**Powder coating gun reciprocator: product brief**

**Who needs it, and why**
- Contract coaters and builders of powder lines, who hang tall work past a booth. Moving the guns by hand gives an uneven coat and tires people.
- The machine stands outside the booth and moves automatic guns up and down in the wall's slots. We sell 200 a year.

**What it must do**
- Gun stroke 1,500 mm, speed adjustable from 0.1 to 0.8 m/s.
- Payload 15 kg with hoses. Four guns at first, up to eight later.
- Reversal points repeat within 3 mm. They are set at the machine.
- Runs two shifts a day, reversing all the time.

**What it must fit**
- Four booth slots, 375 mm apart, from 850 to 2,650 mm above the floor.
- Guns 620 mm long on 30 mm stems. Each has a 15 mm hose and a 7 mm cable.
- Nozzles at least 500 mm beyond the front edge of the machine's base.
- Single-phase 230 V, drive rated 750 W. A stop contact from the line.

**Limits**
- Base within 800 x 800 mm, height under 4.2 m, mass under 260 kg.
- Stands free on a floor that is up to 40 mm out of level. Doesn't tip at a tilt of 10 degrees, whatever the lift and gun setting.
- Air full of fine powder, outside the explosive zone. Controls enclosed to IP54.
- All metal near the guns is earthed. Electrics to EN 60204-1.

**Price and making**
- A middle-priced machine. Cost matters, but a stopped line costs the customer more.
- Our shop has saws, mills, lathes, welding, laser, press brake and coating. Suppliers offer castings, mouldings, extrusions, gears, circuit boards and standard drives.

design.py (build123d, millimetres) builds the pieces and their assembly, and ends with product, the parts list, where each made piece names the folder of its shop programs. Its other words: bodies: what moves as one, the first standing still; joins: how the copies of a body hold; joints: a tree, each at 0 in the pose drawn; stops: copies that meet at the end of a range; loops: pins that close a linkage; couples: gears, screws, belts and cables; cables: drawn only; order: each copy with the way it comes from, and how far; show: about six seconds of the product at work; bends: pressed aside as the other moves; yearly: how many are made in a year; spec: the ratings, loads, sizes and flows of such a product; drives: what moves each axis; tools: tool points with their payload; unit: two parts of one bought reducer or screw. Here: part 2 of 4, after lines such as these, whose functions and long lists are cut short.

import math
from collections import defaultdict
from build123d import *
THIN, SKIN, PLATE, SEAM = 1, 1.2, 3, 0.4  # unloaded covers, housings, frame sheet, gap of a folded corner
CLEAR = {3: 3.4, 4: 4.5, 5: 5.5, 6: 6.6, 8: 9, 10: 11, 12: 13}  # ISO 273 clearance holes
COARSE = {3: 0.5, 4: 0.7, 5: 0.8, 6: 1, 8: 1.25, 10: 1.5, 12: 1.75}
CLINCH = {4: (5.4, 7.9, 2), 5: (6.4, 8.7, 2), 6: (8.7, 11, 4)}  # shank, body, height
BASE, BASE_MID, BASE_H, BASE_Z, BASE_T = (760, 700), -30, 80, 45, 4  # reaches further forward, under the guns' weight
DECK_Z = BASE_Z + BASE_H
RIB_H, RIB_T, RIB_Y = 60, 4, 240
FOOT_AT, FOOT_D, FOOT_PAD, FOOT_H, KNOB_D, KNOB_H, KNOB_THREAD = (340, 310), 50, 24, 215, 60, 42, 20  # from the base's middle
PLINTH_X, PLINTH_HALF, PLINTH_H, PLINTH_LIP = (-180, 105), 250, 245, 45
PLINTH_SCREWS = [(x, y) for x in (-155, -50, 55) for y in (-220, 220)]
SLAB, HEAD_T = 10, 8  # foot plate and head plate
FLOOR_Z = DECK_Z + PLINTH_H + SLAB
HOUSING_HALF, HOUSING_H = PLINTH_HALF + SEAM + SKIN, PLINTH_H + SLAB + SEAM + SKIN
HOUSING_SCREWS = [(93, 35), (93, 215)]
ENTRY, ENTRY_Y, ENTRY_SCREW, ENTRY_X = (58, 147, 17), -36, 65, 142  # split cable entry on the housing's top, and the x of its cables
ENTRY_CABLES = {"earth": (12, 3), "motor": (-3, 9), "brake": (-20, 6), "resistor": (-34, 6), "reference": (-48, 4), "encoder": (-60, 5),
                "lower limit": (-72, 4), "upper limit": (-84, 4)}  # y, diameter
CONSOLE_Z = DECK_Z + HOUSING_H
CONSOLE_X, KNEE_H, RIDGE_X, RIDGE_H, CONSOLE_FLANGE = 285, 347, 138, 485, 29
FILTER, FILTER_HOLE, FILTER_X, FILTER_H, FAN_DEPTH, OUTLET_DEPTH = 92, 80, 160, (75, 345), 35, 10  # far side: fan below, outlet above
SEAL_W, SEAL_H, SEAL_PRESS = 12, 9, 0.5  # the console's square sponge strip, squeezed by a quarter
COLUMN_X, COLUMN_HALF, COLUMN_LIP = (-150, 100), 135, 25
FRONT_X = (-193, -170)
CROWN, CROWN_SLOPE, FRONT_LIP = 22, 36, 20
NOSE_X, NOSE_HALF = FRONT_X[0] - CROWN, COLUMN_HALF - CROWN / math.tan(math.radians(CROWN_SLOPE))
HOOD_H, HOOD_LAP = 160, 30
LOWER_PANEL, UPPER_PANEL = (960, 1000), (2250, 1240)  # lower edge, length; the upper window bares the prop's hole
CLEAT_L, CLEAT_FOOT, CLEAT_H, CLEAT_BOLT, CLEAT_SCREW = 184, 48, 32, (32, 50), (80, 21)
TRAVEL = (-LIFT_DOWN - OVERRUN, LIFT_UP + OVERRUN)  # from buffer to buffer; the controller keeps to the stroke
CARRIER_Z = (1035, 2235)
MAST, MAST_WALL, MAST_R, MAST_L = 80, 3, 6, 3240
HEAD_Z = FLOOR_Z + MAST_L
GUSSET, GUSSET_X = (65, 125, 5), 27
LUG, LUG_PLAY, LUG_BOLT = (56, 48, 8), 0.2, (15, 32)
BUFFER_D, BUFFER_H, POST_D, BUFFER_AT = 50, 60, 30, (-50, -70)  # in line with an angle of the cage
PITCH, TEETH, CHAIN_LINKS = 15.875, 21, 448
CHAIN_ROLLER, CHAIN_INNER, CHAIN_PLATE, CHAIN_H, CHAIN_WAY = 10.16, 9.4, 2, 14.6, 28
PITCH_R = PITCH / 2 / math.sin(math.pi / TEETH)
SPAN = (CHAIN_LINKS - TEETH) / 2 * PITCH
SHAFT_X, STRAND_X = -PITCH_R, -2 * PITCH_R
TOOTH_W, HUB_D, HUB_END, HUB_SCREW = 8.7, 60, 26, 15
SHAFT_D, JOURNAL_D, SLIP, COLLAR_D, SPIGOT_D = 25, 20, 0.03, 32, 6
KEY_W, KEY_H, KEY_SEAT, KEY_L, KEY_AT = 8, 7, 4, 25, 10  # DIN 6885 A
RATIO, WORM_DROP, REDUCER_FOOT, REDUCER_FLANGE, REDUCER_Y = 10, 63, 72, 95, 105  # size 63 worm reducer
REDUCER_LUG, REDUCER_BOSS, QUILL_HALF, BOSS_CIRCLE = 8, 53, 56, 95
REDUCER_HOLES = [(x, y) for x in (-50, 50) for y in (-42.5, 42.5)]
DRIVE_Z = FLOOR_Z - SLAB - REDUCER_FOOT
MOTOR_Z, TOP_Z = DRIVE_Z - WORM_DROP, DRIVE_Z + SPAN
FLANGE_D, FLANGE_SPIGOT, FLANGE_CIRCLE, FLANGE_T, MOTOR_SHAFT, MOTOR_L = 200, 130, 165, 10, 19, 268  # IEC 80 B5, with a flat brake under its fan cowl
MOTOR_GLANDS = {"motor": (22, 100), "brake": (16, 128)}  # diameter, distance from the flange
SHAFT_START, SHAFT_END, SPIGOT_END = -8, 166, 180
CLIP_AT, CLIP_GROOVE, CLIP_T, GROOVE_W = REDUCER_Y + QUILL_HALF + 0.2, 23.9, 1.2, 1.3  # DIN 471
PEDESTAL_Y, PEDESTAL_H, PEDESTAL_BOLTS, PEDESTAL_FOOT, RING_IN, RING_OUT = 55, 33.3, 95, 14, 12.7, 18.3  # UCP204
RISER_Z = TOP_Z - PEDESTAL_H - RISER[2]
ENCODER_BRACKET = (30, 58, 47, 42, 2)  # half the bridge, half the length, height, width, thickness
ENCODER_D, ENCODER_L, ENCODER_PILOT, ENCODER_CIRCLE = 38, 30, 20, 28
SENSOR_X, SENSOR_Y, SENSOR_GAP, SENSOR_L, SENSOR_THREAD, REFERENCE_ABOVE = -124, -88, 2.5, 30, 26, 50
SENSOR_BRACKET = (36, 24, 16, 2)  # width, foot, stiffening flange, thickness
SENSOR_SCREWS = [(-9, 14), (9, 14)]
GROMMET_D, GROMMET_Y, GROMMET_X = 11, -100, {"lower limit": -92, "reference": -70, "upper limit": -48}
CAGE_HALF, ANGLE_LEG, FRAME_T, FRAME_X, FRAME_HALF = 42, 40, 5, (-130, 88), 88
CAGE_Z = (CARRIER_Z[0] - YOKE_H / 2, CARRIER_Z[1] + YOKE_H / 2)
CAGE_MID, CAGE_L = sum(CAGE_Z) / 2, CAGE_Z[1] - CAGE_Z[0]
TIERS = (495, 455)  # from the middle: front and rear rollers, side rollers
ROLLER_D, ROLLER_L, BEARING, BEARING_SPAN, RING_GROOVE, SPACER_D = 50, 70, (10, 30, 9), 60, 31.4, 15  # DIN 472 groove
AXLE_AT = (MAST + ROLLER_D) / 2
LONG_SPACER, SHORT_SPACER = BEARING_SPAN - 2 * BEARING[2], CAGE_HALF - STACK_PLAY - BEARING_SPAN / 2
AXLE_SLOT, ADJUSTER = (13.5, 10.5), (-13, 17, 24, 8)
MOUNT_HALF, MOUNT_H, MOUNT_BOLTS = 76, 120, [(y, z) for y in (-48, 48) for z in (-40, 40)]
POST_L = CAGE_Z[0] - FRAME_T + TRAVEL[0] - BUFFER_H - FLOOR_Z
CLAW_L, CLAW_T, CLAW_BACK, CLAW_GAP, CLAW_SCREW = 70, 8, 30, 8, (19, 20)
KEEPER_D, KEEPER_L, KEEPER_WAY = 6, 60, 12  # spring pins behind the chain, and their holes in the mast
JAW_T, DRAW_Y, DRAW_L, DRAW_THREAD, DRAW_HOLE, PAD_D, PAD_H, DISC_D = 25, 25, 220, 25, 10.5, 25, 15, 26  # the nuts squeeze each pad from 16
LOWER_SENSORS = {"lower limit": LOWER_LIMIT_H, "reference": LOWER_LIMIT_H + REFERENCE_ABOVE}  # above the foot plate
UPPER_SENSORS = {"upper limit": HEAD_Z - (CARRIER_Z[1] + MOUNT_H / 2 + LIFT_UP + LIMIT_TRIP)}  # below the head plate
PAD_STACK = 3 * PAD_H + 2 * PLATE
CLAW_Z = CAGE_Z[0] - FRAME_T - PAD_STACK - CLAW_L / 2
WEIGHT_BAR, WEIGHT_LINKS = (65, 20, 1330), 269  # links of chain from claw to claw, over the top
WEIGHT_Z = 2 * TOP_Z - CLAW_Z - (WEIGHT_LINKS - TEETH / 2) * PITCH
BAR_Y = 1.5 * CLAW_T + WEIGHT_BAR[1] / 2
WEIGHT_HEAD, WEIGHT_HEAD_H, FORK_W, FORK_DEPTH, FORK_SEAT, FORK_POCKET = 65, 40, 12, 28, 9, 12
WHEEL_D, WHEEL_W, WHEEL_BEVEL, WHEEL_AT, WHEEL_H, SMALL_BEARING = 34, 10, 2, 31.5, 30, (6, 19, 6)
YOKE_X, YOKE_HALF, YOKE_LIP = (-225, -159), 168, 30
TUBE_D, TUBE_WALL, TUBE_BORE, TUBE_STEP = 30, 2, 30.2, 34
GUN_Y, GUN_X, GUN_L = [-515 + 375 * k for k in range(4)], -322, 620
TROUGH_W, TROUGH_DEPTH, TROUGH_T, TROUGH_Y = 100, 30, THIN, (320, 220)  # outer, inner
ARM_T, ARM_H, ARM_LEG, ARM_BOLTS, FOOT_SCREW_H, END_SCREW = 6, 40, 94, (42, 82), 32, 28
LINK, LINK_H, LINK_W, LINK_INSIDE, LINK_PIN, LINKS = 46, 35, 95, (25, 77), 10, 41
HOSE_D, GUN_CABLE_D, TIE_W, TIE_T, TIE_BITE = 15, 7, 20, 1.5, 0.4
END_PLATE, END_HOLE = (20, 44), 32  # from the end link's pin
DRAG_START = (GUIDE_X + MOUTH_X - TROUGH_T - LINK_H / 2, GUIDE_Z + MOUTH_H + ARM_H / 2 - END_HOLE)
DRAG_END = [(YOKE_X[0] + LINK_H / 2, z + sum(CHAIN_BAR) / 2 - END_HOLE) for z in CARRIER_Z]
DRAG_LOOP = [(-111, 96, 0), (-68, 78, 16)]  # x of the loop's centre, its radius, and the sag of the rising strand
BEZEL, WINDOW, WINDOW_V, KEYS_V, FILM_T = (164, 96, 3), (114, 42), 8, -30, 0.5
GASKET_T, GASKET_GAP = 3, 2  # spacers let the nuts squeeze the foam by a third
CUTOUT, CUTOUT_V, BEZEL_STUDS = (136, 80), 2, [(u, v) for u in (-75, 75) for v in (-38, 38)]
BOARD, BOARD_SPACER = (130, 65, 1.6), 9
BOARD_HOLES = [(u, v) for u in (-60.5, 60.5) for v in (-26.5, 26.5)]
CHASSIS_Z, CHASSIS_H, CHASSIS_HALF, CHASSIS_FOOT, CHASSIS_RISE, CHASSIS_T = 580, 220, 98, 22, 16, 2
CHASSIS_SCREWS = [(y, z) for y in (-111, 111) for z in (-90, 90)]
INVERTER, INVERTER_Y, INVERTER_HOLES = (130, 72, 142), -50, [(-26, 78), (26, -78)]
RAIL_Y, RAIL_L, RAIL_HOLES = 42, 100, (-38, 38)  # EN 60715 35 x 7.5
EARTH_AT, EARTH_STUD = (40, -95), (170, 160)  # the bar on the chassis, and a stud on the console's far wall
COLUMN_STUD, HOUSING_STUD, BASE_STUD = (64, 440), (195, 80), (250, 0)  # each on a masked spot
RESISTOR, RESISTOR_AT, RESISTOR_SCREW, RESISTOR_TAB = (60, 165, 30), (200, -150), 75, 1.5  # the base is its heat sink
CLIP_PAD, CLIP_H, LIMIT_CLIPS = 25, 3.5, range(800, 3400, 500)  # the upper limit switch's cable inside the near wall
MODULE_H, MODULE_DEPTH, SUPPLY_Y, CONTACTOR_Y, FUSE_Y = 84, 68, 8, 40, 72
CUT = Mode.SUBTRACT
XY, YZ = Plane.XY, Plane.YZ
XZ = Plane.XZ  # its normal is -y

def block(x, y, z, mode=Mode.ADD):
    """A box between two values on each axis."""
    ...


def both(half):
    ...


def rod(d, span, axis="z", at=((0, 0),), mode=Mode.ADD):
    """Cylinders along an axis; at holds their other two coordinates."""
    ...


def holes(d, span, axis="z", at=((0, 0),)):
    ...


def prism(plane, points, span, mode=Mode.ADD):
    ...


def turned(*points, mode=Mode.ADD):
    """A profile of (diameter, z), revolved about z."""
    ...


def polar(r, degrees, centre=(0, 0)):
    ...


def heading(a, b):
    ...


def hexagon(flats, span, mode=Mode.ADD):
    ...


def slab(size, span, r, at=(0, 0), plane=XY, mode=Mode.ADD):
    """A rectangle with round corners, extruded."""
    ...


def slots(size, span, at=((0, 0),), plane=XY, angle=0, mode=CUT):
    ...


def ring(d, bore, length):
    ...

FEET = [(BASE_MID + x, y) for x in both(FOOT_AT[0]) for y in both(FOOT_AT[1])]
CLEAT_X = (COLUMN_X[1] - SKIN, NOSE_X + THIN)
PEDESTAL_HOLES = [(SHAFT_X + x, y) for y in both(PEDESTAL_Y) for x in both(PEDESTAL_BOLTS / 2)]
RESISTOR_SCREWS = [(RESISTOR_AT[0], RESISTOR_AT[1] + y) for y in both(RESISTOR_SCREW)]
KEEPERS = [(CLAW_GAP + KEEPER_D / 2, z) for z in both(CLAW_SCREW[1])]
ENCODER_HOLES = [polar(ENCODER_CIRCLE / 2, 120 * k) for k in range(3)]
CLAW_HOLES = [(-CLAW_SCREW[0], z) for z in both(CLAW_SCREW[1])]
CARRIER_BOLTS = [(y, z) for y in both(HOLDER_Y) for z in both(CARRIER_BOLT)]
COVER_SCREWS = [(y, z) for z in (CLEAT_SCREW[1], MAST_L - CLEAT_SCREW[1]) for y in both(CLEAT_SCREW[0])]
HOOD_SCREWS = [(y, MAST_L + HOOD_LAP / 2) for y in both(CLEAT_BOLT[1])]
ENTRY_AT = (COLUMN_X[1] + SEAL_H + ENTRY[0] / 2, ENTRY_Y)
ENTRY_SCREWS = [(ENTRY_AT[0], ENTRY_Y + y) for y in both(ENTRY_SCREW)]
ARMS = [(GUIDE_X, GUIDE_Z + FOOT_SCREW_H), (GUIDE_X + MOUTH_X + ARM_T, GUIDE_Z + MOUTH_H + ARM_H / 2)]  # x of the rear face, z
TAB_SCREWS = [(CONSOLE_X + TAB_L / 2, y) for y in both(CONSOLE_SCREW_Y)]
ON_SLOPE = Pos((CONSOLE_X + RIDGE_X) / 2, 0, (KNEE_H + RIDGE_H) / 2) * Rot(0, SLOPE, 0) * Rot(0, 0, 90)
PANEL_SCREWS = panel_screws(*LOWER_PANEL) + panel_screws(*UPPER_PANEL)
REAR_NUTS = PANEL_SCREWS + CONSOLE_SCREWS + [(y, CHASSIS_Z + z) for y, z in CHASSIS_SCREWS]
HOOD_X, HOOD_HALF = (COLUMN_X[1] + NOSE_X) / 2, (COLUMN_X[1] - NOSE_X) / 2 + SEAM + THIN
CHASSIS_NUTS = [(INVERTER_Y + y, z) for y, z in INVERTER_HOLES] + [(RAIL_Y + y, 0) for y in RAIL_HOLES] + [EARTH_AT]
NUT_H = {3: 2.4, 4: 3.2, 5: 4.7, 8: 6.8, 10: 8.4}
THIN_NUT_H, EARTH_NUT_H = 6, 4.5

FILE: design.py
def make_weld_nut():
    with BuildPart() as part:
        hexagon(14, (0, 6.5))
        rod(10.4, (-0.8, 0))
        holes(8, (-1, 7))
    return part.part


def make_clinch_nut(d):
    neck, body, h = CLINCH[d]
    with BuildPart() as part:
        turned((d, -0.9), (neck, -0.9), (neck, 0), (body, 0), (body, h), (d, h))
    return part.part


def make_stud(d, length):
    with BuildPart() as part:
        rod(d, (0, length))
    return part.part


def make_rivet():
    grip = 2 * TROUGH_T
    with BuildPart() as part:
        turned((0, 2.4), (4, 2), (7, 0), (4, 0), (4, -grip), (7, -grip), (4, -grip - 2), (0, -grip - 2.4))
    return part.part


def make_circlip(d, bore):
    with BuildPart() as part:
        add(ring(d, bore, CLIP_T))
        block((0, d), both(2), (0, CLIP_T), CUT)
    return part.part


def make_key():
    with BuildPart() as part:
        slots((KEY_L, KEY_W), (SHAFT_D / 2 - KEY_SEAT, SHAFT_D / 2 - KEY_SEAT + KEY_H), plane=YZ, angle=90, mode=Mode.ADD)
    return part.part


# ---------------------------------------------------------------- bought units
FLANGE_HOLES = [polar(FLANGE_CIRCLE / 2, 45 + 90 * k) for k in range(4)]


def make_foot():
    with BuildPart() as part:
        turned((0, 0), (FOOT_D, 0), (FOOT_D, 6), (FOOT_D - 10, 12), (22, 17), (18, FOOT_PAD), (12, FOOT_PAD), (12, FOOT_H), (0, FOOT_H))
    return part.part


def make_knob():
    with BuildPart() as part:
        turned((0, 0), (24, 0), (28, 18), (KNOB_D - 6, 25), (KNOB_D, 29), (KNOB_D, KNOB_H - 5), (KNOB_D - 10, KNOB_H - 1), (0, KNOB_H))
        holes(16, (0, KNOB_H), at=[polar(KNOB_D / 2 + 3, 360 / 7 * k) for k in range(7)])
        holes(12, (0, KNOB_THREAD))
    return part.part


def make_buffer():
    with BuildPart() as part:
        with BuildSketch(XZ):
            with BuildLine():
                Polyline((4, BUFFER_H), (0, BUFFER_H), (0, -10), (4, -10), (4, 0), (BUFFER_D / 2, 0))
                Bezier((BUFFER_D / 2, 0), (BUFFER_D / 2 - 5, BUFFER_H - 5), (4, BUFFER_H))
            make_face()
        revolve(axis=Axis.Z)
    return part.part


def keyed_bore(span):
    holes(SHAFT_D, span)
    block((0, SHAFT_D / 2 + 3.3), both(KEY_W / 2), span, CUT)


def make_sprocket():
    """A roller's seat lies on +x."""
    seat, tip, step = CHAIN_ROLLER / 2 + 0.05, PITCH_R + 4.5, 360 / TEETH
    with BuildPart() as part:
        with BuildSketch():
            with BuildLine():
                for a in (step * k for k in range(TEETH)):
                    pin, following = polar(PITCH_R, a), polar(PITCH_R, a + step)
                    ThreePointArc(polar(seat, a - 115, pin), polar(-seat, a, pin), polar(seat, a + 115, pin))
                    Polyline(polar(seat, a + 115, pin), polar(tip, a + 0.45 * step), polar(tip, a + 0.55 * step), polar(seat, a + step - 115, following))
            make_face()
        extrude(amount=TOOTH_W / 2, both=True)
        rod(HUB_D, (0, HUB_END))
        keyed_bore((-TOOTH_W, HUB_END))
        holes(6, (0, HUB_D), "y", [(0, HUB_SCREW)])
    return part.part


CHAIN_PHASE = ((CLAW_Z - DRIVE_Z) / PITCH + 0.5) % 1  # pitches from the drive shaft's level up to the front strand's next pin


def chain_pin(k):
    """Pin k, from the drive sprocket's centre: up the front strand, over the top and down inside the mast."""
    half, s = divmod((k + CHAIN_PHASE) % CHAIN_LINKS, CHAIN_LINKS / 2)
    over = s - SPAN / PITCH
    x, z = (-PITCH_R, s * PITCH) if over < 0 else polar(PITCH_R, 180 - over * 360 / TEETH, (0, SPAN))
    return (-x, SPAN - z) if half else (x, z)


def make_chain():
    links = []
    for inside in (CHAIN_INNER / 2, CHAIN_INNER / 2 + CHAIN_PLATE):
        with BuildPart() as link:
            for span in ((inside, inside + CHAIN_PLATE), (-inside - CHAIN_PLATE, -inside)):
                slots((PITCH + CHAIN_H - len(links), CHAIN_H - len(links)), span, [(PITCH / 2, 0)], XZ, mode=Mode.ADD)
            if not links:
                rod(CHAIN_ROLLER, both(inside), "y", [(0, 0), (PITCH, 0)])
        links.append(link.part)
    pins = [chain_pin(k) for k in range(CHAIN_LINKS + 1)]
    with BuildPart() as part:
        add([Location((a[0], 0, a[1]), (0, -heading(a, b), 0)) * links[k % 2] for k, (a, b) in enumerate(zip(pins, pins[1:]))], clean=False)
    return part.part


def make_reducer_case():
    """The output lies along y, the worm along x under it, the feet on top."""
    worm = [(0, -WORM_DROP)]
    with BuildPart() as part:
        slab((2 * REDUCER_FOOT, 174), both(50), 10, (0, REDUCER_FOOT - 87), XZ)
        for y in (-30, -10, 10, 30):
            block((-REDUCER_FOOT, 4 - REDUCER_FOOT), (y - 6, y + 6), (-30, 55), CUT)
        rod(115, both(REDUCER_BOSS), "y")
        rod(76, (0, REDUCER_FLANGE), "x", worm)
        rod(FLANGE_D, (REDUCER_FLANGE - FLANGE_T, REDUCER_FLANGE), "x", worm)
        holes(FLANGE_SPIGOT, (REDUCER_FLANGE - 4, REDUCER_FLANGE), "x", worm)
        holes(10, (REDUCER_FLANGE - FLANGE_T, REDUCER_FLANGE), "x", [(y, z - WORM_DROP) for y, z in FLANGE_HOLES])
        holes(40.1, both(QUILL_HALF), "y")
        holes(96, both(14.1), "y")
        holes(28.1, (-60.1, REDUCER_FLANGE), "x", worm)
        holes(36, both(30.1), "x", worm)
        for x, y in REDUCER_HOLES:
            block(*((v - math.copysign(13, v), 2 * v) for v in (x, y)), (REDUCER_FOOT - 4 * REDUCER_LUG, REDUCER_FOOT - REDUCER_LUG), CUT)
        holes(8.5, (REDUCER_FOOT - REDUCER_LUG, REDUCER_FOOT), at=REDUCER_HOLES)
        holes(8, (REDUCER_BOSS - 16, REDUCER_BOSS), "y", [(x, 0) for x in both(BOSS_CIRCLE / 2)])
    return part.part


def make_reducer_wheel():
    with BuildPart() as part:
        rod(40, both(QUILL_HALF))
        rod(92, both(14))
        keyed_bore(both(QUILL_HALF))
    return part.part


def make_reducer_worm():
    """z = 0 at the motor's flange."""
    with BuildPart() as part:
        rod(28, (-REDUCER_FLANGE - 60, -5))
        rod(33, (-REDUCER_FLANGE - 30, -REDUCER_FLANGE + 30))
        holes(MOTOR_SHAFT, (-42, 0))
        block((0, 12.3), both(3), (-42, 0), CUT)
    return part.part


def make_motor():
    with BuildPart() as part:
        turned((0, -3.5), (FLANGE_SPIGOT - SLIP, -3.5), (FLANGE_SPIGOT - SLIP, 0), (FLANGE_D, 0), (FLANGE_D, FLANGE_T), (120, FLANGE_T), (132, 32), (132, 175),
               (154, 175), (154, MOTOR_L - 20), (130, MOTOR_L), (0, MOTOR_L))
        with PolarLocations(0, 24, 7.5):
            block((64, 76), both(1.5), (42, 172))
            block((22, 58), both(2), (MOTOR_L - 2, MOTOR_L), CUT)
        slab((90, 90), (60, 128), 8, (0, 100), XZ)  # terminal box and its glands
        for d, z in MOTOR_GLANDS.values():
            rod(d, (-65, -45), "x", [(-108, z)])
        holes(20.1, (-4, 220.1))
        holes(101, (204.7, 213.3))
        holes(71, (49.9, 150.1))
        holes(CLEAR[10], (0, FLANGE_T), at=FLANGE_HOLES)
    return part.part


def make_motor_rotor():
    with BuildPart() as part:
        rod(MOTOR_SHAFT, (-40, 0))
        block((0, 12), both(3), (-36, -6))
        rod(20, (0, 220))
        rod(70, (50, 150))
        rod(100, (205, 213))  # brake disc
    return part.part


def make_pedestal():
    with BuildPart() as part:
        slab((127, 38), (-PEDESTAL_H, PEDESTAL_FOOT - PEDESTAL_H), 8)
        rod(64, both(10), "y")
        prism(XZ, [(-36, -PEDESTAL_H), (36, -PEDESTAL_H), (31, 0), (-31, 0)], both(10))
        holes(30.1, both(19), "y")
        holes(36.1, both(6.05), "y")
        slots((16, 12), (-PEDESTAL_H, 0), [(x, 0) for x in both(PEDESTAL_BOLTS / 2)])
    return part.part


def make_pedestal_ring():
    with BuildPart() as part:
        rod(30, (-RING_IN, RING_OUT))
        rod(36, both(6))
        holes(JOURNAL_D, (-RING_IN, RING_OUT))
        holes(6, (0, 20), "y", [(0, 14)])
    return part.part


def make_coupling():
    with BuildPart() as part:
        add(ring(19, SPIGOT_D, 25))
        for z in (9, 11, 13, 15):
            turned((12, z), (19, z), (19, z + 0.8), (12, z + 0.8), mode=CUT)
        holes(4, (0, 10), "y", [(0, 4), (0, 21)])
    return part.part


def make_encoder():
    with BuildPart() as part:
        rod(ENCODER_D, (0, ENCODER_L))
        rod(ENCODER_PILOT, (-5, 0))
        rod(9, (0, ENCODER_D / 2 + 8), "x", [(0, ENCODER_L - 8)])
        holes(6.05, (-5, 12.05))
        holes(20.1, (9.95, 12.05))
        holes(3, (0, 6), at=ENCODER_HOLES)
    return part.part


def make_encoder_shaft():
    with BuildPart() as part:
        rod(SPIGOT_D - SLIP, (-20, 10))
        rod(20, (10, 12))
    return part.part


def make_proximity_switch():
    with BuildPart() as part:
        rod(12, (0, SENSOR_THREAD))
        rod(9, (SENSOR_THREAD, SENSOR_L))
    return part.part


def drag_link(pins=True, eyes=True, bars=((1, -32, -8), (-1, -32, -8)), screws=()):
    """A link hangs from its pins at z = 0 and takes the next one in its eyes. An end link has a screwed plate for a bar."""
    r, half, inner = LINK_H / 2, LINK_W / 2, LINK_INSIDE[1] / 2
    step = (half + inner) / 2
    with BuildPart() as part:
        block(both(r), both(half), (-LINK if eyes else -END_PLATE[1], 0 if pins else END_PLATE[1] - LINK))
        rod(LINK_H, both(half), "y", [(0, 0)] * pins + [(0, -LINK)] * eyes)
        block(both(LINK), both(inner), both(2 * LINK), CUT)
        if eyes:
            holes(LINK_H + 0.6, both(step + 0.2), "y", [(0, -LINK)])
            block(both(LINK), both(step + 0.2), (-2 * LINK, 13 - LINK), CUT)
            holes(LINK_PIN + 0.2, both(half), "y", [(0, -LINK)])
        for s in (-1, 1) * pins:
            holes(LINK_H + 0.6, (s * step, s * half), "y")
            block(both(LINK), (s * step, s * half), (-13, LINK), CUT)
            rod(LINK_PIN, (s * step, s * (half + 0.5)), "y")
        for side, low, high in bars:
            block((side * LINK_INSIDE[0] / 2, side * r), both(inner), (low, high))
        for z in screws:
            holes(CLEAR[5], both(r), "x", [(y, z) for y in both(END_SCREW)])
    return part.part


def make_drag_link():
    return drag_link()


def make_fixed_end():
    return drag_link(pins=False, bars=[(1, END_PLATE[0] - LINK, END_PLATE[1] - LINK)], screws=[END_HOLE - LINK])


def make_moving_end():
    return drag_link(eyes=False, bars=[(1, -END_PLATE[1], -END_PLATE[0])], screws=[-END_HOLE])


def make_grommet():
    with BuildPart() as part:
        turned((4, 2), (GROMMET_D + 4, 2), (GROMMET_D + 4, 0), (GROMMET_D, 0), (GROMMET_D, -SLAB), (GROMMET_D + 2, -SLAB), (GROMMET_D - 2, -SLAB - 3), (4, -SLAB - 3))
    return part.part


def make_tube_plug(wall):
    bore = TUBE_D - 2 * wall
    with BuildPart() as part:
        turned((0, 2), (TUBE_D - 2, 2), (TUBE_D, 1), (TUBE_D, 0), (bore, 0), (bore, -12), (bore - 2, -14), (bore - 4, -14), (bore - 4, 0), (0, 0))
        for z in (-3, -6, -9):
            turned((bore - 1, z), (bore + 0.6, z), (bore + 0.6, z - 0.8), (bore - 1, z - 2))
    return part.part


def make_lead_clip():
    with BuildPart() as part:
        slab((CLIP_PAD, CLIP_PAD), (0, 1.4), 2)
        slab((7, 8), (0, 2 * CLIP_H), 1)
        holes(4, both(4), "y", [(0, CLIP_H)])
        block(both(1), both(4), (CLIP_H, 2 * CLIP_H), CUT)
    return part.part


def make_cable_tie():  # drawn tight round two hoses and the two cables between them
    w, h = 3 * HOSE_D - 2 * TIE_BITE, HOSE_D - 2 * TIE_BITE
    with BuildPart() as part:
        slots((w + 2 * TIE_T, h + 2 * TIE_T), both(TIE_W / 2), mode=Mode.ADD)
        block(both(HOSE_D), (h / 2, h / 2 + 2 * TIE_T), both(TIE_W / 2))
        slots((w, h), both(TIE_W))
    return part.part


def make_gun():
    """Hose and cable enter the open end of its 30 mm stem. Body and nozzle stand in the booth"""
    with BuildPart() as part:
        turned((27, 0), (TUBE_D, 0), (TUBE_D, GUN_L - 230), (42, GUN_L - 215), (42, GUN_L - 110), (34, GUN_L - 70), (38, GUN_L - 70), (36, GUN_L - 35),
               (24, GUN_L - 30), (20, GUN_L - 5), (12, GUN_L), (0, GUN_L), (0, 30), (27, 30))
        block(both(1), both(15), (GUN_L - 12, GUN_L), CUT)
    return part.part


def make_display():
    with BuildPart() as part:
        block(both(BOARD[0] / 2), both(BOARD[1] / 2), (-BOARD_SPACER - BOARD[2], -BOARD_SPACER))
        block(both(WINDOW[0] / 2 + 4), both(WINDOW[1] / 2 + 2), (-BOARD_SPACER, 0))
        slab((WINDOW[0] - 1, WINDOW[1] - 1), (0, 2), 2)
        holes(3.2, (-20, 0), at=BOARD_HOLES)
    return part.part


def make_keypad():
    with BuildPart() as part:
        slab((112, 18), (0, 0.8), 2)
        for k in range(-2, 3):
            slab((16, 12), (0.8, 1.6), 2, (22 * k, 0))
    return part.part


def make_inverter():
    depth, w, h = INVERTER
    with BuildPart() as part:
        slab((w, h), (0, depth), 3, plane=YZ)
        block((0, 4), both(w / 2), both(h / 2 + 14))
        holes(CLEAR[4], (0, 4), "x", INVERTER_HOLES)
        block((depth - 1, depth), both(22), (30, 52), CUT)
        rod(16, (depth, depth + 6), "x")
        for y in range(-24, 25, 8):
            block((8, 45), (y - 2.5, y + 2.5), both(h / 2), CUT)
    return part.part


def make_resistor():
    w, length, h = RESISTOR
    with BuildPart() as part:
        slab((w, h), both(RESISTOR_SCREW - 8), 3, (0, h / 2), XZ)
        block(both(w / 2 - 10), both(length / 2), (0, RESISTOR_TAB))
        holes(CLEAR[5], (0, RESISTOR_TAB), at=[(0, y) for y in both(RESISTOR_SCREW)])
    return part.part


def make_filter(depth, fan=False):
    """A louvred frame that snaps into the wall. The mat behind its louvres is part of it."""
    half = FILTER_HOLE / 2 - 0.2
    with BuildPart() as part:
        slab((FILTER, FILTER), (0, 10), 4)
        slab((2 * half, 2 * half), (-depth, 0), 2)
        holes(2 * half - 4, (-depth, 7))
        with GridLocations(0, 10, 1, 7):
            block(both(32), both(3), (7, 10), CUT)
        for s in (-1, 1):
            prism(XZ, [(s * half, -SKIN), (s * (half + 0.8), -SKIN), (s * half, -SKIN - 4)], both(10))
        if fan:
            rod(34, (-depth, 20 - depth))
            with PolarLocations(0, 5):
                block((0, half - 1), both(1), (-depth, 20 - depth))
    return part.part


def make_console_seal():
    """Strips along the console's open edges and across the column's foot, as squeezed."""
    front, back, half, top = COLUMN_X[1], CONSOLE_X - SKIN, COLUMN_HALF - SKIN, RIDGE_H - SKIN
    with BuildPart() as part:
        block((front - SEAL_PRESS, front + SEAL_H), both(half), (-SEAL_PRESS, top))
        block((front, back), both(half), (-SEAL_PRESS, SEAL_H))
        block((0, back), both(half - SEAL_W), (SEAL_H, top - SEAL_W), CUT)
        block((front + SEAL_H, back - SEAL_W), both(half - SEAL_W), both(SEAL_H), CUT)
    return part.part


def make_cable_entry():
    """Two halves close round the cables, which keep their plugs, on slit rubber inserts."""
    w, length, h = ENTRY
    with BuildPart() as part:
        slab((w, length), (0, h), 5)
        for y, d in ENTRY_CABLES.values():
            holes(d, (0, h), at=[(ENTRY_X - ENTRY_AT[0], y - ENTRY_Y)])
        holes(CLEAR[4], (0, h), at=[(0, y) for y in both(ENTRY_SCREW)])
    return part.part


def make_rail():
    side = [(0, 13.5), (6.5, 13.5), (6.5, 17.5), (7.5, 17.5), (7.5, 12.5), (1, 12.5)]
    with BuildPart() as part:
        prism(XZ, side + [(x, -z) for x, z in side[::-1]], both(RAIL_L / 2))
        holes(CLEAR[4], (0, 1), "x", [(y, 0) for y in RAIL_HOLES])
    return part.part


def make_module(width):
    """A DIN 43880 case, whose catches hook behind the rail."""
    side = [(7.5, 17.6), (6.4, 17.6), (6.4, 16.9), (3, 18), (3, MODULE_H / 2), (50, MODULE_H / 2), (50, 22.5), (MODULE_DEPTH, 22.5)]
    with BuildPart() as part:
        prism(XZ, side + [(x, -z) for x, z in side[::-1]], both(width / 2))
    return part.part


def make_earth_bar():
    with BuildPart() as part:
        slab((80, 12), (0, 6), 1)
        holes(CLEAR[4], (0, 6))
    return part.part


def make_stop_button():
    with BuildPart() as part:
        turned((0, -14), (22, -14), (22, 0), (30, 0), (30, 10), (20, 10), (20, 18), (40, 20), (40, 27), (28, 32), (0, 33))
    return part.part


def make_isolator_handle():
    with BuildPart() as part:
        rod(22, (-14, 0))
        slab((48, 48), (0, 6), 4)
        rod(38, (6, 14))
        slab((10, 44), (14, 30), 3)
        holes(7, both(5), "x", [(12, 22)])
    return part.part


def make_switch_body(w, h):
    with BuildPart() as part:
        rod(30, (0, 14))
        slab((w, h), (14, 48), 3)
        holes(22, (0, 14))
    return part.part


def make_inlet(poles):
    with BuildPart() as part:
        turned((0, -22), (22, -22), (22, 0), (30, 0), (30, 3), (24, 3), (24, 16), (20, 16), (20, 3), (0, 3))
        rod(2.5, (3, 12), at=[polar(5, 90 + 360 / poles * k) for k in range(poles)])
        block(both(1), (-10.5, -8.5), (3, 16))
    return part.part


# ---------------------------------------------------------------- the hang of the drag chains
def drag_pins(tier, lift):
    """The pins (x, z) of the lower (0) or upper (1) carrier's chains: down from the guide, round the loop and up to the carrier."""
    (centre_x, r, sag), start, end = DRAG_LOOP[tier], DRAG_START, (DRAG_END[tier][0], DRAG_END[tier][1] + lift)
    centre = (centre_x, min(start[1], end[1]) - 200)
    for _ in range(10):
        into, out = (heading(centre, p) + s * math.degrees(math.acos(r / math.dist(centre, p))) for p, s in ((start, -1), (end, 1)))
        down, up = math.dist(start, polar(r, into, centre)), math.dist(end, polar(r, out, centre))
        loop = r * math.radians((into - out) % 360)

        def point(s):
            if s < down:
                return polar(s, into - 90, start)
            if s < down + loop:
                return polar(r, into - math.degrees((s - down) / r), centre)
            return polar(sag * math.sin(math.pi * (s - down - loop) / up), out, polar(s - down - loop - up, out - 90, end))

        pins, s = [start], 0
        for _ in range(LINKS):
            for _ in range(4):
                s += LINK - math.dist(point(s), pins[-1])
            pins.append(point(s))
        centre = (centre_x, centre[1] - (s - down - loop - up) / 2)
    return pins


def drag_angles(tier, lift):
    """Each link's turn about +y from plumb."""
    pins = drag_pins(tier, lift)
    return [(-heading(a, b)) % 360 - 90 for a, b in zip(pins, pins[1:])]


def drag_bends(tier, lift):
    angles = drag_angles(tier, lift)
    return [b - a for a, b in zip([0, *angles], angles)]


# ---------------------------------------------------------------- where the copies stand
PLACES = defaultdict(list)
UP, DOWN, REAR, FRONT, FAR, NEAR = (0, 0, 1), (0, 0, -1), (1, 0, 0), (-1, 0, 0), (0, 1, 0), (0, -1, 0)
FACING = {UP: (0, 0, 0), DOWN: (180, 0, 0), REAR: (0, 90, 0), FRONT: (0, -90, 0), FAR: (-90, 0, 0), NEAR: (90, 0, 0)}
SAME, ABOUT, OVER = Location(), Rot(0, 0, 180), Rot(180, 0, 0)


def at(x=0, y=0, z=0, facing=UP):
    """A place whose own z points the given way."""
    return Location((x, y, z), FACING[facing])


def site(piece, *places):
    """Gives a piece further copies, and returns their names."""
    first = len(PLACES[piece]) + 1
    PLACES[piece] += places
    return [f"{piece}-{first + k}" for k in range(len(places))]


def put(copies, way=None, travel=40):
    """Steps of the order. Without a way, each copy comes down its own z, as screws and nuts do; with -1, up it."""
    ways = defaultdict(list)
    for name in copies:
        if isinstance(way, tuple):
            ways[way].append(name)
        else:
            piece, _, number = name.rpartition("-")
            ways[tuple(round(v * (way or 1), 6) + 0.0 for v in PLACES[piece][int(number) - 1].z_axis.direction)].append(name)
    return [{"put": names, "from": list(direction), "travel": travel} for direction, names in ways.items()]


def one_by_one(copies, way=None, travel=40):
    return [step for name in copies for step in put([name], way, travel)]


def group(name, steps, way, travel):
    return [{"group": name, "steps": steps}, {"put": ["@" + name], "from": list(way), "travel": travel}]


def join(copies, others, how):
    """Joins each copy to the one other, or pair by pair."""
    joins.extend([a, b, how] for a, b in zip(copies, others * len(copies) if len(others) == 1 else others))


def hinge(name, on, copies, place, **more):
    bodies[name] = copies
    joints.append({"name": name, "type": "hinge", "on": on, "moves": name, "at": list(place.position), "axis": list(place.z_axis.direction), **more})


def claw_pack(place, cheek, screw, thickness):
    """A claw and two packers, screwed between two cheeks. It stays open toward +x, so that the chain can pass its teeth."""
    cheeks = site(cheek, *(place * flip * at(y=1.5 * CLAW_T) for flip in (SAME, OVER)))
    claw = site("Chain claw", place)
    packers = site("Claw packer", *(place * at(y=y) for y in (CLAW_T, -CLAW_T)))
    x, z = CLAW_HOLES[0]
    screws = site(screw, *(place * flip * at(x, 1.5 * CLAW_T + thickness - 0.05, z, FAR) for flip in (SAME, OVER)))
    pins = site("Keeper pin", *(place * at(x, -KEEPER_L / 2, z, FAR) for x, z in KEEPERS))
    keepers.extend(pins)
    for side in cheeks:
        join(pins, [side], "press")
    steps = one_by_one([cheeks[0], packers[0], *claw, packers[1], cheeks[1]], NEAR) + put(screws, travel=80)
    return cheeks + claw + packers + screws + pins, steps


def earth_stud(place, wall, screw="Earth screw"):
    """A screw through a wall, with a serrated flange nut on its other side."""
    return site(screw, place) + site("Earth nut", place * at(z=-wall, facing=DOWN))


def switch_post(piece, place, heights):
    """The steps that screw a bracket down and set its inductive switches between two nuts each."""
    t = SENSOR_BRACKET[3]
    steps = put(site(piece, place)) + put(site("Button screw M6x12", *(place * at(x, y, t) for x, y in SENSOR_SCREWS)))
    steps += put(site("Proximity switch", *(place * at(0, SENSOR_FACE - SENSOR_Y, z, NEAR) for z in heights)))
    return steps + put(site("Thin nut M12x1", *(place * at(0, y, z, way) for z in heights for y, way in ((0, FAR), (-t, NEAR)))), travel=25)


bodies = {"frame": [], "carriage": [], "counterweight": []}
joints = [{"name": "lift", "type": "slide", "on": "frame", "moves": "carriage", "at": [0, 0, CAGE_MID], "axis": UP, "range": TRAVEL},
          {"name": "counterweight", "type": "slide", "on": "frame", "moves": "counterweight", "at": [0, 0, WEIGHT_Z], "axis": UP, "range": [-TRAVEL[1], -TRAVEL[0]]}]
joins, order, keepers = [], [], []
rolling = {}

# Base: ribs, bosses and plinth are MIG welded to it, the nuts projection welded
base = site("Base", at(BASE_MID, 0, BASE_Z))
ribs = site("Base rib", *(at(BASE_MID, y, DECK_Z - BASE_T) for y in both(RIB_Y)))
bosses = site("Foot boss", *(at(x, y, BASE_Z) for x, y in FEET))
plinth = site("Plinth", at(z=DECK_Z))
plinth_nuts = site("Weld nut M8", *(at(x, y, DECK_Z + PLINTH_H - PLATE, DOWN) for x, y in PLINTH_SCREWS))
side_nuts = site("Clinch nut M5", *(at(x, s * (PLINTH_HALF - PLATE), DECK_Z + z, way) for s, way in ((-1, FAR), (1, NEAR)) for x, z in HOUSING_SCREWS))
feet = site("Levelling foot", *(at(x, y) for x, y in FEET))
foot_nuts = site("Thin nut M12", *(at(x, y, BASE_Z, DOWN) for x, y in FEET))
knobs = site("Star knob", *(at(x, y, FOOT_H - KNOB_THREAD) for x, y in FEET))
join(ribs + bosses + plinth, base, "weld")
join(plinth_nuts, plinth, "weld")
join(side_nuts, plinth, "press")
order += put(base) + put(ribs + bosses, DOWN, 100) + group("plinth", put(plinth) + put(plinth_nuts + side_nuts), UP, 40)
order += one_by_one(earth_stud(at(*BASE_STUD, DECK_Z - BASE_T, DOWN), BASE_T))
FOOT_IN, FOOT_OUT = (360 * travel / COARSE[12] for travel in (BASE_Z - THIN_NUT_H - FOOT_PAD, FOOT_H - KNOB_THREAD - DECK_Z))
foot_stops = []
for k, (x, y) in enumerate(FEET):
    foot, lock, screw = f"foot {k + 1}", f"foot lock {k + 1}", {"type": "screw", "at": [x, y, BASE_Z], "axis": UP, "pitch": COARSE[12]}
    bodies.update({foot: [feet[k], knobs[k]], lock: [foot_nuts[k]]})
    joints += [{"name": foot, "on": "frame", "moves": foot, "range": [-FOOT_OUT, FOOT_IN], "after": {lock: -FOOT_IN}, "holds_by": [foot_nuts[k], bosses[k]], **screw},
               {"name": lock, "on": foot, "moves": lock, "range": [-FOOT_IN, 0], **screw}]
    foot_stops += [{"joint": foot, "at": -FOOT_OUT, "between": [knobs[k], *base]}, {"joint": foot, "at": FOOT_IN, "between": [foot_nuts[k], bosses[k]]},
                   {"joint": lock, "at": -FOOT_IN, "between": [foot_nuts[k], feet[k]]}]
    order += group(f"foot {k + 1}", put([feet[k]]) + put([foot_nuts[k]], UP, FOOT_H), DOWN, FOOT_H)
order += put(knobs)  # screwed home with strong threadlocker

# Mast, MIG welded to its foot plate, and the drive that hangs under the plate
OUTPUT, TOP_SHAFT = at(SHAFT_X, 0, DRIVE_Z, FAR), at(SHAFT_X, 0, TOP_Z, FAR)
DRIVE_KEYED, TOP_KEYED = OUTPUT * Rot(0, 0, 180 + CHAIN_PHASE * 360 / TEETH), TOP_SHAFT * Rot(0, 0, 180 + (CHAIN_PHASE - 0.5) * 360 / TEETH)
INPUT = at(SHAFT_X + REDUCER_FLANGE, REDUCER_Y, MOTOR_Z, REAR)
ENCODER_Y, SENSOR_FACE = REDUCER_Y + REDUCER_BOSS + ENCODER_BRACKET[2], -MOUNT_HALF - SENSOR_GAP
foot_plate = site("Foot plate", at(z=FLOOR_Z))
mast = site("Mast", at(z=FLOOR_Z))

gussets = site("Gusset", *(turn * at(x, MAST / 2, FLOOR_Z) for turn in (SAME, ABOUT) for x in both(GUSSET_X)))
post = site("Buffer post", at(*BUFFER_AT, FLOOR_Z))
post_screw = site("Cap screw M8x25", at(*BUFFER_AT, FLOOR_Z - SLAB, DOWN))
buffers = site("Buffer", at(*BUFFER_AT, FLOOR_Z + POST_L), at(*BUFFER_AT, HEAD_Z, DOWN))
reducer = site("Reducer case", at(SHAFT_X, REDUCER_Y, DRIVE_Z)) + site("Reducer wheel", DRIVE_KEYED * at(z=REDUCER_Y)) + site("Reducer worm", INPUT)
reducer_nuts = site("Lock nut M8", *(at(SHAFT_X + x, REDUCER_Y + y, FLOOR_Z - SLAB - REDUCER_LUG, DOWN) for x, y in REDUCER_HOLES))
reducer_screws = site("Cap screw M8x30", *(at(SHAFT_X + x, REDUCER_Y + y, FLOOR_Z) for x, y in REDUCER_HOLES))
motor = site("Motor", INPUT) + site("Motor rotor", INPUT)
motor_screws = site("Cap screw M10x20", *(INPUT * at(u, v, FLANGE_T) for u, v in FLANGE_HOLES))
drive_shaft = site("Drive shaft", DRIVE_KEYED)
drive_keys = site("Key", *(DRIVE_KEYED * at(z=z) for z in (KEY_AT, REDUCER_Y)))
sprockets = site("Sprocket", DRIVE_KEYED, TOP_KEYED)
hub_screws = site("Set screw M6x16", *(place * at(0, (SHAFT_D - SLIP) / 2 + 16, HUB_SCREW, FAR) for place in (DRIVE_KEYED, TOP_KEYED)))
shaft_clip = site("Shaft circlip", OUTPUT * at(z=CLIP_AT + 0.05))
coupling = site("Coupling", OUTPUT * at(z=SPIGOT_END - 10))
coupling_screws = site("Set screw M4x6", *(OUTPUT * at(0, (SPIGOT_D - SLIP) / 2 + 6, SPIGOT_END - 10 + z, FAR) for z in (4, 21)))
encoder_bracket = site("Encoder bracket", OUTPUT * at(z=REDUCER_Y + REDUCER_BOSS))
encoder = site("Encoder", OUTPUT * at(z=ENCODER_Y)) + site("Encoder shaft", OUTPUT * at(z=ENCODER_Y))
encoder_screws = site("Cap screw M3x6", *(OUTPUT * at(x, y, ENCODER_Y - ENCODER_BRACKET[4], DOWN) for x, y in ENCODER_HOLES))
bracket_screws = site("Button screw M8x16", *(OUTPUT * at(x, 0, REDUCER_Y + REDUCER_BOSS + ENCODER_BRACKET[4]) for x in both(BOSS_CIRCLE / 2)))
CLEATS = [at(x, 0, z) * turn * flip for z, flip in ((FLOOR_Z, SAME), (HEAD_Z, OVER)) for x, turn in zip(CLEAT_X, (SAME, ABOUT))]
cleats = site("Cleat", *CLEATS)
cleat_steps = []
for cleat, place in zip(cleats, CLEATS):
    nuts = site("Clinch nut M5", *(place * at(-PLATE, y, CLEAT_SCREW[1], FRONT) for y in both(CLEAT_SCREW[0])))
    join(nuts, [cleat], "press")
    cleat_steps.append(group(cleat.lower(), put([cleat]) + put(nuts, travel=10), tuple(place.z_axis.direction), 40))
cleat_screws = site("Button screw M6x12", *(place * at(-CLEAT_BOLT[0], y, PLATE) for place in CLEATS for y in both(CLEAT_BOLT[1])))
plinth_screws = site("Button screw M8x20", *(at(x, y, FLOOR_Z) for x, y in PLINTH_SCREWS))
join(mast + gussets, foot_plate, "weld")
join(gussets, mast, "weld")
hinge("drive sprocket", "frame", drive_shaft + drive_keys + shaft_clip + coupling + coupling_screws + [reducer[1], sprockets[0], hub_screws[0], encoder[1]], OUTPUT)
hinge("motor", "frame", [motor[1], reducer[2]], INPUT)
drive_steps = (put(reducer, UP) + put(motor, REAR, 60) + [{"put": [screw], "path": [[25, 0, 0], [0, v, -u]]} for screw, (u, v) in zip(motor_screws, FLANGE_HOLES)]
               + group("drive shaft", put(drive_shaft) + put(drive_keys, tuple(DRIVE_KEYED.x_axis.direction)) + put(sprockets[:1], NEAR) + put(hub_screws[:1]), NEAR, 200)
               + put(shaft_clip) + put(coupling) + put(coupling_screws[:1])
               + group("position sensor", put(encoder_bracket) + put(encoder) + put(encoder_screws), FAR, 60) + put(bracket_screws) + put(coupling_screws[1:]))
order += [{"group": "mast", "steps": put(foot_plate) + put(mast) + put(gussets) + put(post) + put(post_screw) + put(buffers[:1])
           + group("drive", drive_steps, DOWN, 60) + put(reducer_screws)
           + [{"put": [nut], "path": [[0, 0, -13], [0, y / 2, 0]]} for nut, (_, y) in zip(reducer_nuts, REDUCER_HOLES)]}, {"put": ["@mast"], "path": [[0, 0, 2], [500, 0, 0]]}]
order += put(plinth_screws) + sum(cleat_steps[:2], []) + put(cleat_screws[:4])
order += put(site("Grommet", *(at(x, GROMMET_Y, FLOOR_Z) for x in GROMMET_X.values())))
order += switch_post("Sensor bracket", at(SENSOR_X, SENSOR_Y, FLOOR_Z), LOWER_SENSORS.values())
order += put(site("Braking resistor", at(*RESISTOR_AT, DECK_Z))) + put(site("Button screw M5x8", *(at(x, y, DECK_Z + RESISTOR_TAB) for x, y in RESISTOR_SCREWS)))

# Carriage: a MIG welded cage, eight rollers, and the chain's claw between two stacks of pads.
# A roller and its spacers go in on a short dummy pin, which the axle bolt pushes out
QUARTERS = [at(z=CAGE_MID) * turn * flip for turn in (SAME, ABOUT) for flip in (SAME, OVER)]
angles = site("Cage angle", *(place * at(CAGE_HALF, CAGE_HALF) for place in QUARTERS))
frames = site("Cage frame", at(z=CAGE_Z[0] - FRAME_T), at(z=CAGE_Z[1]))
mounts = site("Carrier mount", *(at(YOKE_X[1], 0, z) for z in CARRIER_Z))
for frame_plate in frames:
    join(angles, [frame_plate], "weld")
bodies["carriage"] += frames + angles + mounts
adjusters_on, roller_steps, mount_steps = defaultdict(list), [], []
for k, (face, end) in enumerate((face, end) for end in (-1, 1) for face in range(4)):
    axle = Rot(0, 0, 90 * face) * at(AXLE_AT, 0, CAGE_MID + end * TIERS[face % 2], FAR)
    sides, outside = (axle, axle * OVER), CAGE_HALF + PLATE + ADJUSTER[3]
    adjusters = site("Adjuster", *(side * at(z=CAGE_HALF + PLATE) for side in sides))
    for adjuster, quarter in zip(adjusters, ((0, 1), (3, 0), (2, 3), (1, 2))[face]):
        adjusters_on[angles[quarter]].append(adjuster)
    roller = site("Roller", axle)
    outer, inner = (site(name, *(side * at(z=LONG_SPACER / 2) for side in sides)) for name in ("Roller bearing outer", "Roller bearing inner"))
    clips = site("Retaining ring", *(side * at(z=BEARING_SPAN / 2 + 0.05) for side in sides))
    sleeve = site("Long spacer", axle * at(z=-LONG_SPACER / 2))
    spacers = site("Short spacer", *(side * at(z=BEARING_SPAN / 2) for side in sides))
    bolt, nut = site("Axle bolt", sides[0] * at(z=outside)), site("Lock nut M10", sides[1] * at(z=outside))
    pushers = site("Set screw M5x20", *(side * at(5 + 20, 0, outside - ADJUSTER[3] / 2, REAR) for side in sides))
    locks = site("Nut M5", *(side * at(ADJUSTER[1], 0, outside - ADJUSTER[3] / 2, REAR) * Rot(0, 0, 30) for side in sides))
    join(outer, roller, "press")
    hinge(f"roller {k + 1}", "carriage", roller + outer + clips, axle)
    rolling[f"roller {k + 1}"] = -360 / (math.pi * ROLLER_D)
    bodies["carriage"] += adjusters + inner + sleeve + spacers + bolt + nut + pushers + locks
    outward = tuple(axle.x_axis.direction)
    roller_steps += group(f"roller {k + 1}", put(roller) + put([outer[0], inner[0]]) + put(sleeve, -1, 70) + put([outer[1], inner[1]]) + put(clips) + put(spacers), outward, 60)
    roller_steps += put(bolt, travel=130) + put(nut) + put(pushers) + put(locks)
cage_steps = put(frames[:1])
for k, (angle, adjusters) in enumerate(adjusters_on.items()):
    join(adjusters, [angle], "weld")
    cage_steps += group(f"cage corner {k + 1}", put([angle]) + put(adjusters), UP, 40)
for k, z in enumerate(CARRIER_Z):
    nuts = site("Weld nut M8", *(at(YOKE_X[1] + PLATE, y, z + v, REAR) for y, v in MOUNT_BOLTS))
    join(nuts + angles[2:], [mounts[k]], "weld")
    bodies["carriage"] += nuts
    mount_steps += group(f"mount {k + 1}", put([mounts[k]]) + put(nuts), FRONT, 100)
DRAWS = [at(STRAND_X, y, CLAW_Z) for y in both(DRAW_Y)]
STACK_END = CLAW_L / 2 + PAD_STACK + PLATE
draw_bolts = site("Draw bolt", *(place * at(z=-STACK_END - 22) for place in DRAWS))
draw_nuts = [site("Lock nut M10", *(place * at(z=CAGE_Z[0] - CLAW_Z) for place in DRAWS))]
draw_nuts += [site("Nut M10", *(place * at(z=-STACK_END - k * NUT_H[10], facing=DOWN) for place in DRAWS)) for k in range(2)]
upper_pads, lower_pads = ([site("Pad disc" if k % 2 else "Pad", *(place * flip * at(z=CLAW_L / 2 + k // 2 * (PAD_H + PLATE) + k % 2 * PAD_H) for place in DRAWS))
                           for k in range(count)] for flip, count in ((SAME, 5), (OVER, 6)))
pack, pack_steps = claw_pack(at(STRAND_X, 0, CLAW_Z), "Claw jaw", "Sunk screw M6x70", JAW_T)
bodies["carriage"] += draw_bolts + pack + sum(draw_nuts + upper_pads + lower_pads, [])
draw_steps = put(draw_bolts, DOWN) + put(draw_nuts[0]) + [step for pair in upper_pads[::-1] for step in put(pair, DOWN, DRAW_L)]
draw_steps += group("carriage claw", pack_steps, DOWN, DRAW_L) + [step for pair in lower_pads + draw_nuts[1:] for step in put(pair, DOWN, 120)]
order += group("carriage", cage_steps + put(frames[1:]) + mount_steps + roller_steps + draw_steps, UP, MAST_L)

# Counterweight: two bars round the chain's way, and a head with two corner wheels at each end. It is lowered on a rope and pinned through the mast
pack, weight_steps = claw_pack(at(z=WEIGHT_Z), "Weight bar", "Sunk screw M6x60", WEIGHT_BAR[1])
bodies["counterweight"] += pack
for k, flip in enumerate((SAME, OVER)):
    end = at(z=WEIGHT_Z) * flip * at(z=WEIGHT_BAR[2] / 2)
    head = site("Weight head", end)
    screws = site("Cap screw M8x55", *(end * at(0, y, WEIGHT_HEAD_H) for y in both(BAR_Y)))
    bodies["counterweight"] += head + screws
    weight_steps += put(head) + put(screws, travel=60)
    for j, turn in enumerate((45, 225)):
        name, axle = f"weight wheel {2 * k + j + 1}", end * Rot(0, 0, turn) * at(WHEEL_AT, 0, WHEEL_H, FAR)
        wheel = site("Weight wheel", axle)
        outer, inner = (site(piece, axle * at(z=-SMALL_BEARING[2] / 2)) for piece in ("Wheel bearing outer", "Wheel bearing inner"))
        spacers = site("Wheel spacer", *(axle * side * at(z=SMALL_BEARING[2] / 2) for side in (SAME, OVER)))
        pin = site("Shoulder screw", axle * at(z=FORK_SEAT))
        join(outer, wheel, "press")
        hinge(name, "counterweight", wheel + outer, axle)
        rolling[name] = (2 * k - 1) * 360 / (math.pi * (WHEEL_D - WHEEL_BEVEL))
        bodies["counterweight"] += inner + spacers + pin
        weight_steps += group(name, put(wheel) + put(outer + inner) + put(spacers), tuple(end.z_axis.direction), 50) + put(pin)
order += group("counterweight", weight_steps, UP, 2000)

# Head: a plate with two lugs, tacked while they are bolted in their own mast, and the top sprocket in pedestal bearings on jacked risers
head_plate = site("Head plate", at(z=HEAD_Z))
lugs = site("Head lug", *(turn * at(0, MAST / 2 - MAST_WALL - LUG_PLAY, HEAD_Z) for turn in (SAME, ABOUT)))
lug_bolts = site("Hex bolt M8x12", *(turn * at(x, MAST / 2, HEAD_Z - LUG_BOLT[1], FAR) for turn in (SAME, ABOUT) for x in both(LUG_BOLT[0])))
risers = site("Riser", *(at(SHAFT_X, y, RISER_Z) for y in both(PEDESTAL_Y)))
jacks = site("Hex bolt M10x80", *(at(x, y, HEAD_Z, DOWN) for x, y in PEDESTAL_HOLES))
jack_nuts = site("Nut M10", *(at(x, y, RISER_Z - NUT_H[10]) for x, y in PEDESTAL_HOLES))
pedestals = site("Pedestal bearing", *(at(SHAFT_X, y, TOP_Z) for y in both(PEDESTAL_Y)))
RINGS = [at(SHAFT_X, -PEDESTAL_Y, TOP_Z, NEAR), at(SHAFT_X, PEDESTAL_Y, TOP_Z, FAR) * ABOUT]
pedestal_rings = site("Pedestal inner ring", *RINGS)
ring_screws = site("Set screw M6x6", *(place * at(0, (JOURNAL_D - SLIP) / 2 + 6, 14, FAR) for place in RINGS))
pedestal_washers = site("Washer M10", *(at(x, y, TOP_Z - PEDESTAL_H + PEDESTAL_FOOT) for x, y in PEDESTAL_HOLES))
pedestal_nuts = site("Lock nut M10", *(at(x, y, TOP_Z - PEDESTAL_H + PEDESTAL_FOOT + 2) for x, y in PEDESTAL_HOLES))
head_shaft, head_key = site("Head shaft", TOP_KEYED), site("Key", TOP_KEYED * at(z=KEY_AT))
join(lugs, head_plate, "weld")
hinge("top sprocket", "frame", head_shaft + head_key + pedestal_rings + ring_screws + [sprockets[1], hub_screws[1]], TOP_SHAFT)
head_steps = put(head_plate) + put(lugs, DOWN) + sum(cleat_steps[2:], []) + put(cleat_screws[4:]) + put(jacks, travel=90) + put(jack_nuts, travel=80)
head_steps += switch_post("Limit bracket", at(SENSOR_X, SENSOR_Y, HEAD_Z) * Rot(0, 180, 0), UPPER_SENSORS.values())
order += group("head", head_steps, UP, 180) + put(lug_bolts) + put(buffers[1:], travel=15)
order += put(risers, travel=70)
order += group("top shaft", put(head_shaft) + put(head_key, tuple(TOP_KEYED.x_axis.direction)) + put(sprockets[1:], NEAR, 120) + put(hub_screws[1:])
               + put([pedestals[0], pedestal_rings[0]], NEAR, 50) + put([pedestals[1], pedestal_rings[1]], FAR, 50) + put(ring_screws), UP, 80)
order += put(pedestal_washers, travel=60) + put(pedestal_nuts)
# The open chain is drawn with a wire down the mast, past the teeth of both claws and round the sprockets, and is closed with its connecting link.
# Tension pulls it into the claws, and two pins go in behind it at each, the counterweight's through the holes in the mast.
order += [{"put": site("Chain", at(SHAFT_X, 0, DRIVE_Z)), "in_place": "threaded"}] + put(keepers, travel=80)

# Column, yokes, front cover and hood
LIP_Z = FLOOR_Z + MAST_L / 2
column = site("Column", at(z=FLOOR_Z)) + site("Column side", at(z=FLOOR_Z))
column_nuts = site("Clinch nut M4", *(at(COLUMN_X[1] - SKIN, y, z, FRONT) for y, z in REAR_NUTS))
column_nuts += site("Clinch nut M5", *(at(CLEAT_X[0], y, FLOOR_Z + z, FRONT) for y, z in HOOD_SCREWS))
column_stud = earth_stud(at(CLEAT_X[0], *COLUMN_STUD, FRONT), SKIN)
limit_clips = site("Lead clip", *(at(GROMMET_X["upper limit"], SKIN - COLUMN_HALF, z, FAR) for z in LIMIT_CLIPS))
join(column_nuts, column[:1], "press")
join(limit_clips, column[:1], "glue")
hoops = site("Column hoop", *(at(z=z) for _, z in ARMS))
for wall in column:
    join(hoops, [wall], "weld")
column_lips = site("Slot lip", *(at(z=LIP_Z) * flip * at(COLUMN_X[0], COLUMN_HALF - FRONT_LIP) * Rot(0, 0, 90) for flip in (OVER, SAME)))
front_cover = site("Front cover", at(z=FLOOR_Z))
front_nuts = site("Clinch nut M5", *(at(CLEAT_X[1], y, FLOOR_Z + z, REAR) for y, z in HOOD_SCREWS))
front_lips = site("Slot lip", *(at(z=LIP_Z) * flip * at(FRONT_X[1], FRONT_LIP - COLUMN_HALF) * Rot(0, 0, -90) for flip in (SAME, OVER)))
hood = site("Hood", at(HOOD_X, 0, HEAD_Z))
cover_screws = site("Button screw M5x10", *(at(x, y, FLOOR_Z + z, way) for x, way in ((COLUMN_X[1], REAR), (NOSE_X, FRONT)) for y, z in COVER_SCREWS))
hood_screws = site("Button screw M5x10", *(at(HOOD_X) * turn * at(HOOD_HALF, y, FLOOR_Z + z, REAR) for turn in (SAME, ABOUT) for y, z in HOOD_SCREWS))
panels = site("Lower panel", at(COLUMN_X[1], 0, LOWER_PANEL[0])) + site("Upper panel", at(COLUMN_X[1], 0, UPPER_PANEL[0]))
rear_screws = site("Button screw M4x8", *(at(COLUMN_X[1] + THIN, y, z, REAR) for y, z in PANEL_SCREWS))
join(column[:1], column[1:], "weld")
join(column_lips, column, "glue")
join(front_lips, front_cover, "glue")
join(front_nuts, front_cover, "press")
order += group("column", put(column[:1]) + put(hoops, FAR, 300) + put(column[1:], FAR) + put(column_nuts, travel=10) + put(column_lips, FRONT)
               + one_by_one(column_stud) + put(limit_clips, travel=15), REAR, 300) + put(cover_screws[:4])
yokes = []
for k, z in enumerate(CARRIER_Z):
    yoke = site("Yoke", at(YOKE_X[1], 0, z))
    nuts = site("Clinch nut M6", *(at(YOKE_X[0] + PLATE, y, z + v, REAR) for y, v in CARRIER_BOLTS))
    screws = site("Button screw M8x16", *(at(YOKE_X[1] - PLATE, y, z + v, FRONT) for y, v in MOUNT_BOLTS))
    join(nuts, yoke, "press")
    yokes += yoke
    bodies["carriage"] += yoke + nuts + screws
    order += group(f"yoke {k + 1}", put(yoke) + put(nuts, travel=10), FRONT, 60) + put(screws)
order += group("front cover", put(front_cover) + put(front_nuts, travel=10) + put(front_lips, REAR), FRONT, 100) + put(cover_screws[4:])
order += put(hood, travel=HOOD_H + 10) + put(hood_screws) + put(panels, REAR) + put(rear_screws)

# Motor housing, with the cable entry in its top
housing = site("Motor housing", at(z=DECK_Z))
housing_nuts = site("Clinch nut M4", *(at(x, y, CONSOLE_Z - SKIN, DOWN) for x, y in TAB_SCREWS + ENTRY_SCREWS))
housing_stud = earth_stud(at(*HOUSING_STUD, CONSOLE_Z - SKIN, DOWN), SKIN)
entry = site("Cable entry", at(*ENTRY_AT, CONSOLE_Z))
entry_screws = site("Cap screw M4x25", *(at(x, y, CONSOLE_Z + ENTRY[2]) for x, y in ENTRY_SCREWS))
housing_screws = site("Button screw M5x10", *(at(x, s * HOUSING_HALF, DECK_Z + z, way) for s, way in ((-1, NEAR), (1, FAR)) for x, z in HOUSING_SCREWS))
join(housing_nuts, housing, "press")
order += group("motor housing", put(housing) + put(housing_nuts, travel=10) + one_by_one(housing_stud), REAR, 300) + put(housing_screws) + put(entry) + put(entry_screws)

# Switchgear on its chassis
GEAR_X = COLUMN_X[1] + CHASSIS_RISE
chassis = site("Chassis", at(COLUMN_X[1], 0, CHASSIS_Z))
chassis_screws = site("Button screw M4x8", *(at(COLUMN_X[1] + CHASSIS_T, y, CHASSIS_Z + z, REAR) for y, z in CHASSIS_SCREWS))
gear = site("Inverter", at(GEAR_X, INVERTER_Y, CHASSIS_Z)) + site("Mounting rail", at(GEAR_X, RAIL_Y, CHASSIS_Z))
gear += site("Earth bar", at(GEAR_X, EARTH_AT[0], CHASSIS_Z + EARTH_AT[1], REAR) * Rot(0, 0, 90))
chassis_nuts = site("Clinch nut M4", *(at(GEAR_X - CHASSIS_T, y, CHASSIS_Z + z, FRONT) for y, z in CHASSIS_NUTS))
gear_screws = site("Button screw M4x10", *(at(GEAR_X + 4, INVERTER_Y + y, CHASSIS_Z + z, REAR) for y, z in INVERTER_HOLES))
gear_screws += site("Button screw M4x8", *(at(GEAR_X + 1, RAIL_Y + y, CHASSIS_Z, REAR) for y in RAIL_HOLES))
gear_screws += site("Earth screw", at(GEAR_X + 6, EARTH_AT[0], CHASSIS_Z + EARTH_AT[1], REAR))
modules = [site(name, at(GEAR_X, y, CHASSIS_Z))[0] for name, y in (("Power supply", SUPPLY_Y), ("Contactor", CONTACTOR_Y), ("Fuse holder", FUSE_Y))]
join(modules, gear[1:2], "snap")
join(chassis_nuts, chassis, "press")
order += group("chassis", put(chassis) + put(chassis_nuts, travel=10), REAR, 40) + put(chassis_screws) + put(gear, REAR) + put(gear_screws) + put(modules, REAR)

# Console, sealed against column and housing, with its panel, switches and filters
PANEL = at(z=CONSOLE_Z) * ON_SLOPE * at(z=GASKET_GAP)
STACK = [PANEL * at(u, v + WINDOW_V, facing=DOWN) for u, v in BOARD_HOLES]
BOARD_AT = PANEL * at(0, WINDOW_V, -2 * BOARD_SPACER - BOARD[2], DOWN)
console, bezel, gasket = site("Console", at(z=CONSOLE_Z)), site("Bezel", PANEL), site("Gasket", PANEL * at(z=-(GASKET_T + GASKET_GAP) / 2))
studs = site("Stud M3x10", *(PANEL * at(u, v, BEZEL[2], DOWN) for u, v in BEZEL_STUDS)) + site("Stud M3x30", *(place * at(z=-BEZEL[2]) for place in STACK))
display, keypad, board = site("Display", PANEL * at(0, WINDOW_V)), site("Keypad", PANEL * at(0, KEYS_V, BEZEL[2])), site("Controller board", BOARD_AT)
board_spacers = site("Board spacer", *(place * at(z=z) for z in (0, BOARD_SPACER + BOARD[2]) for place in STACK))
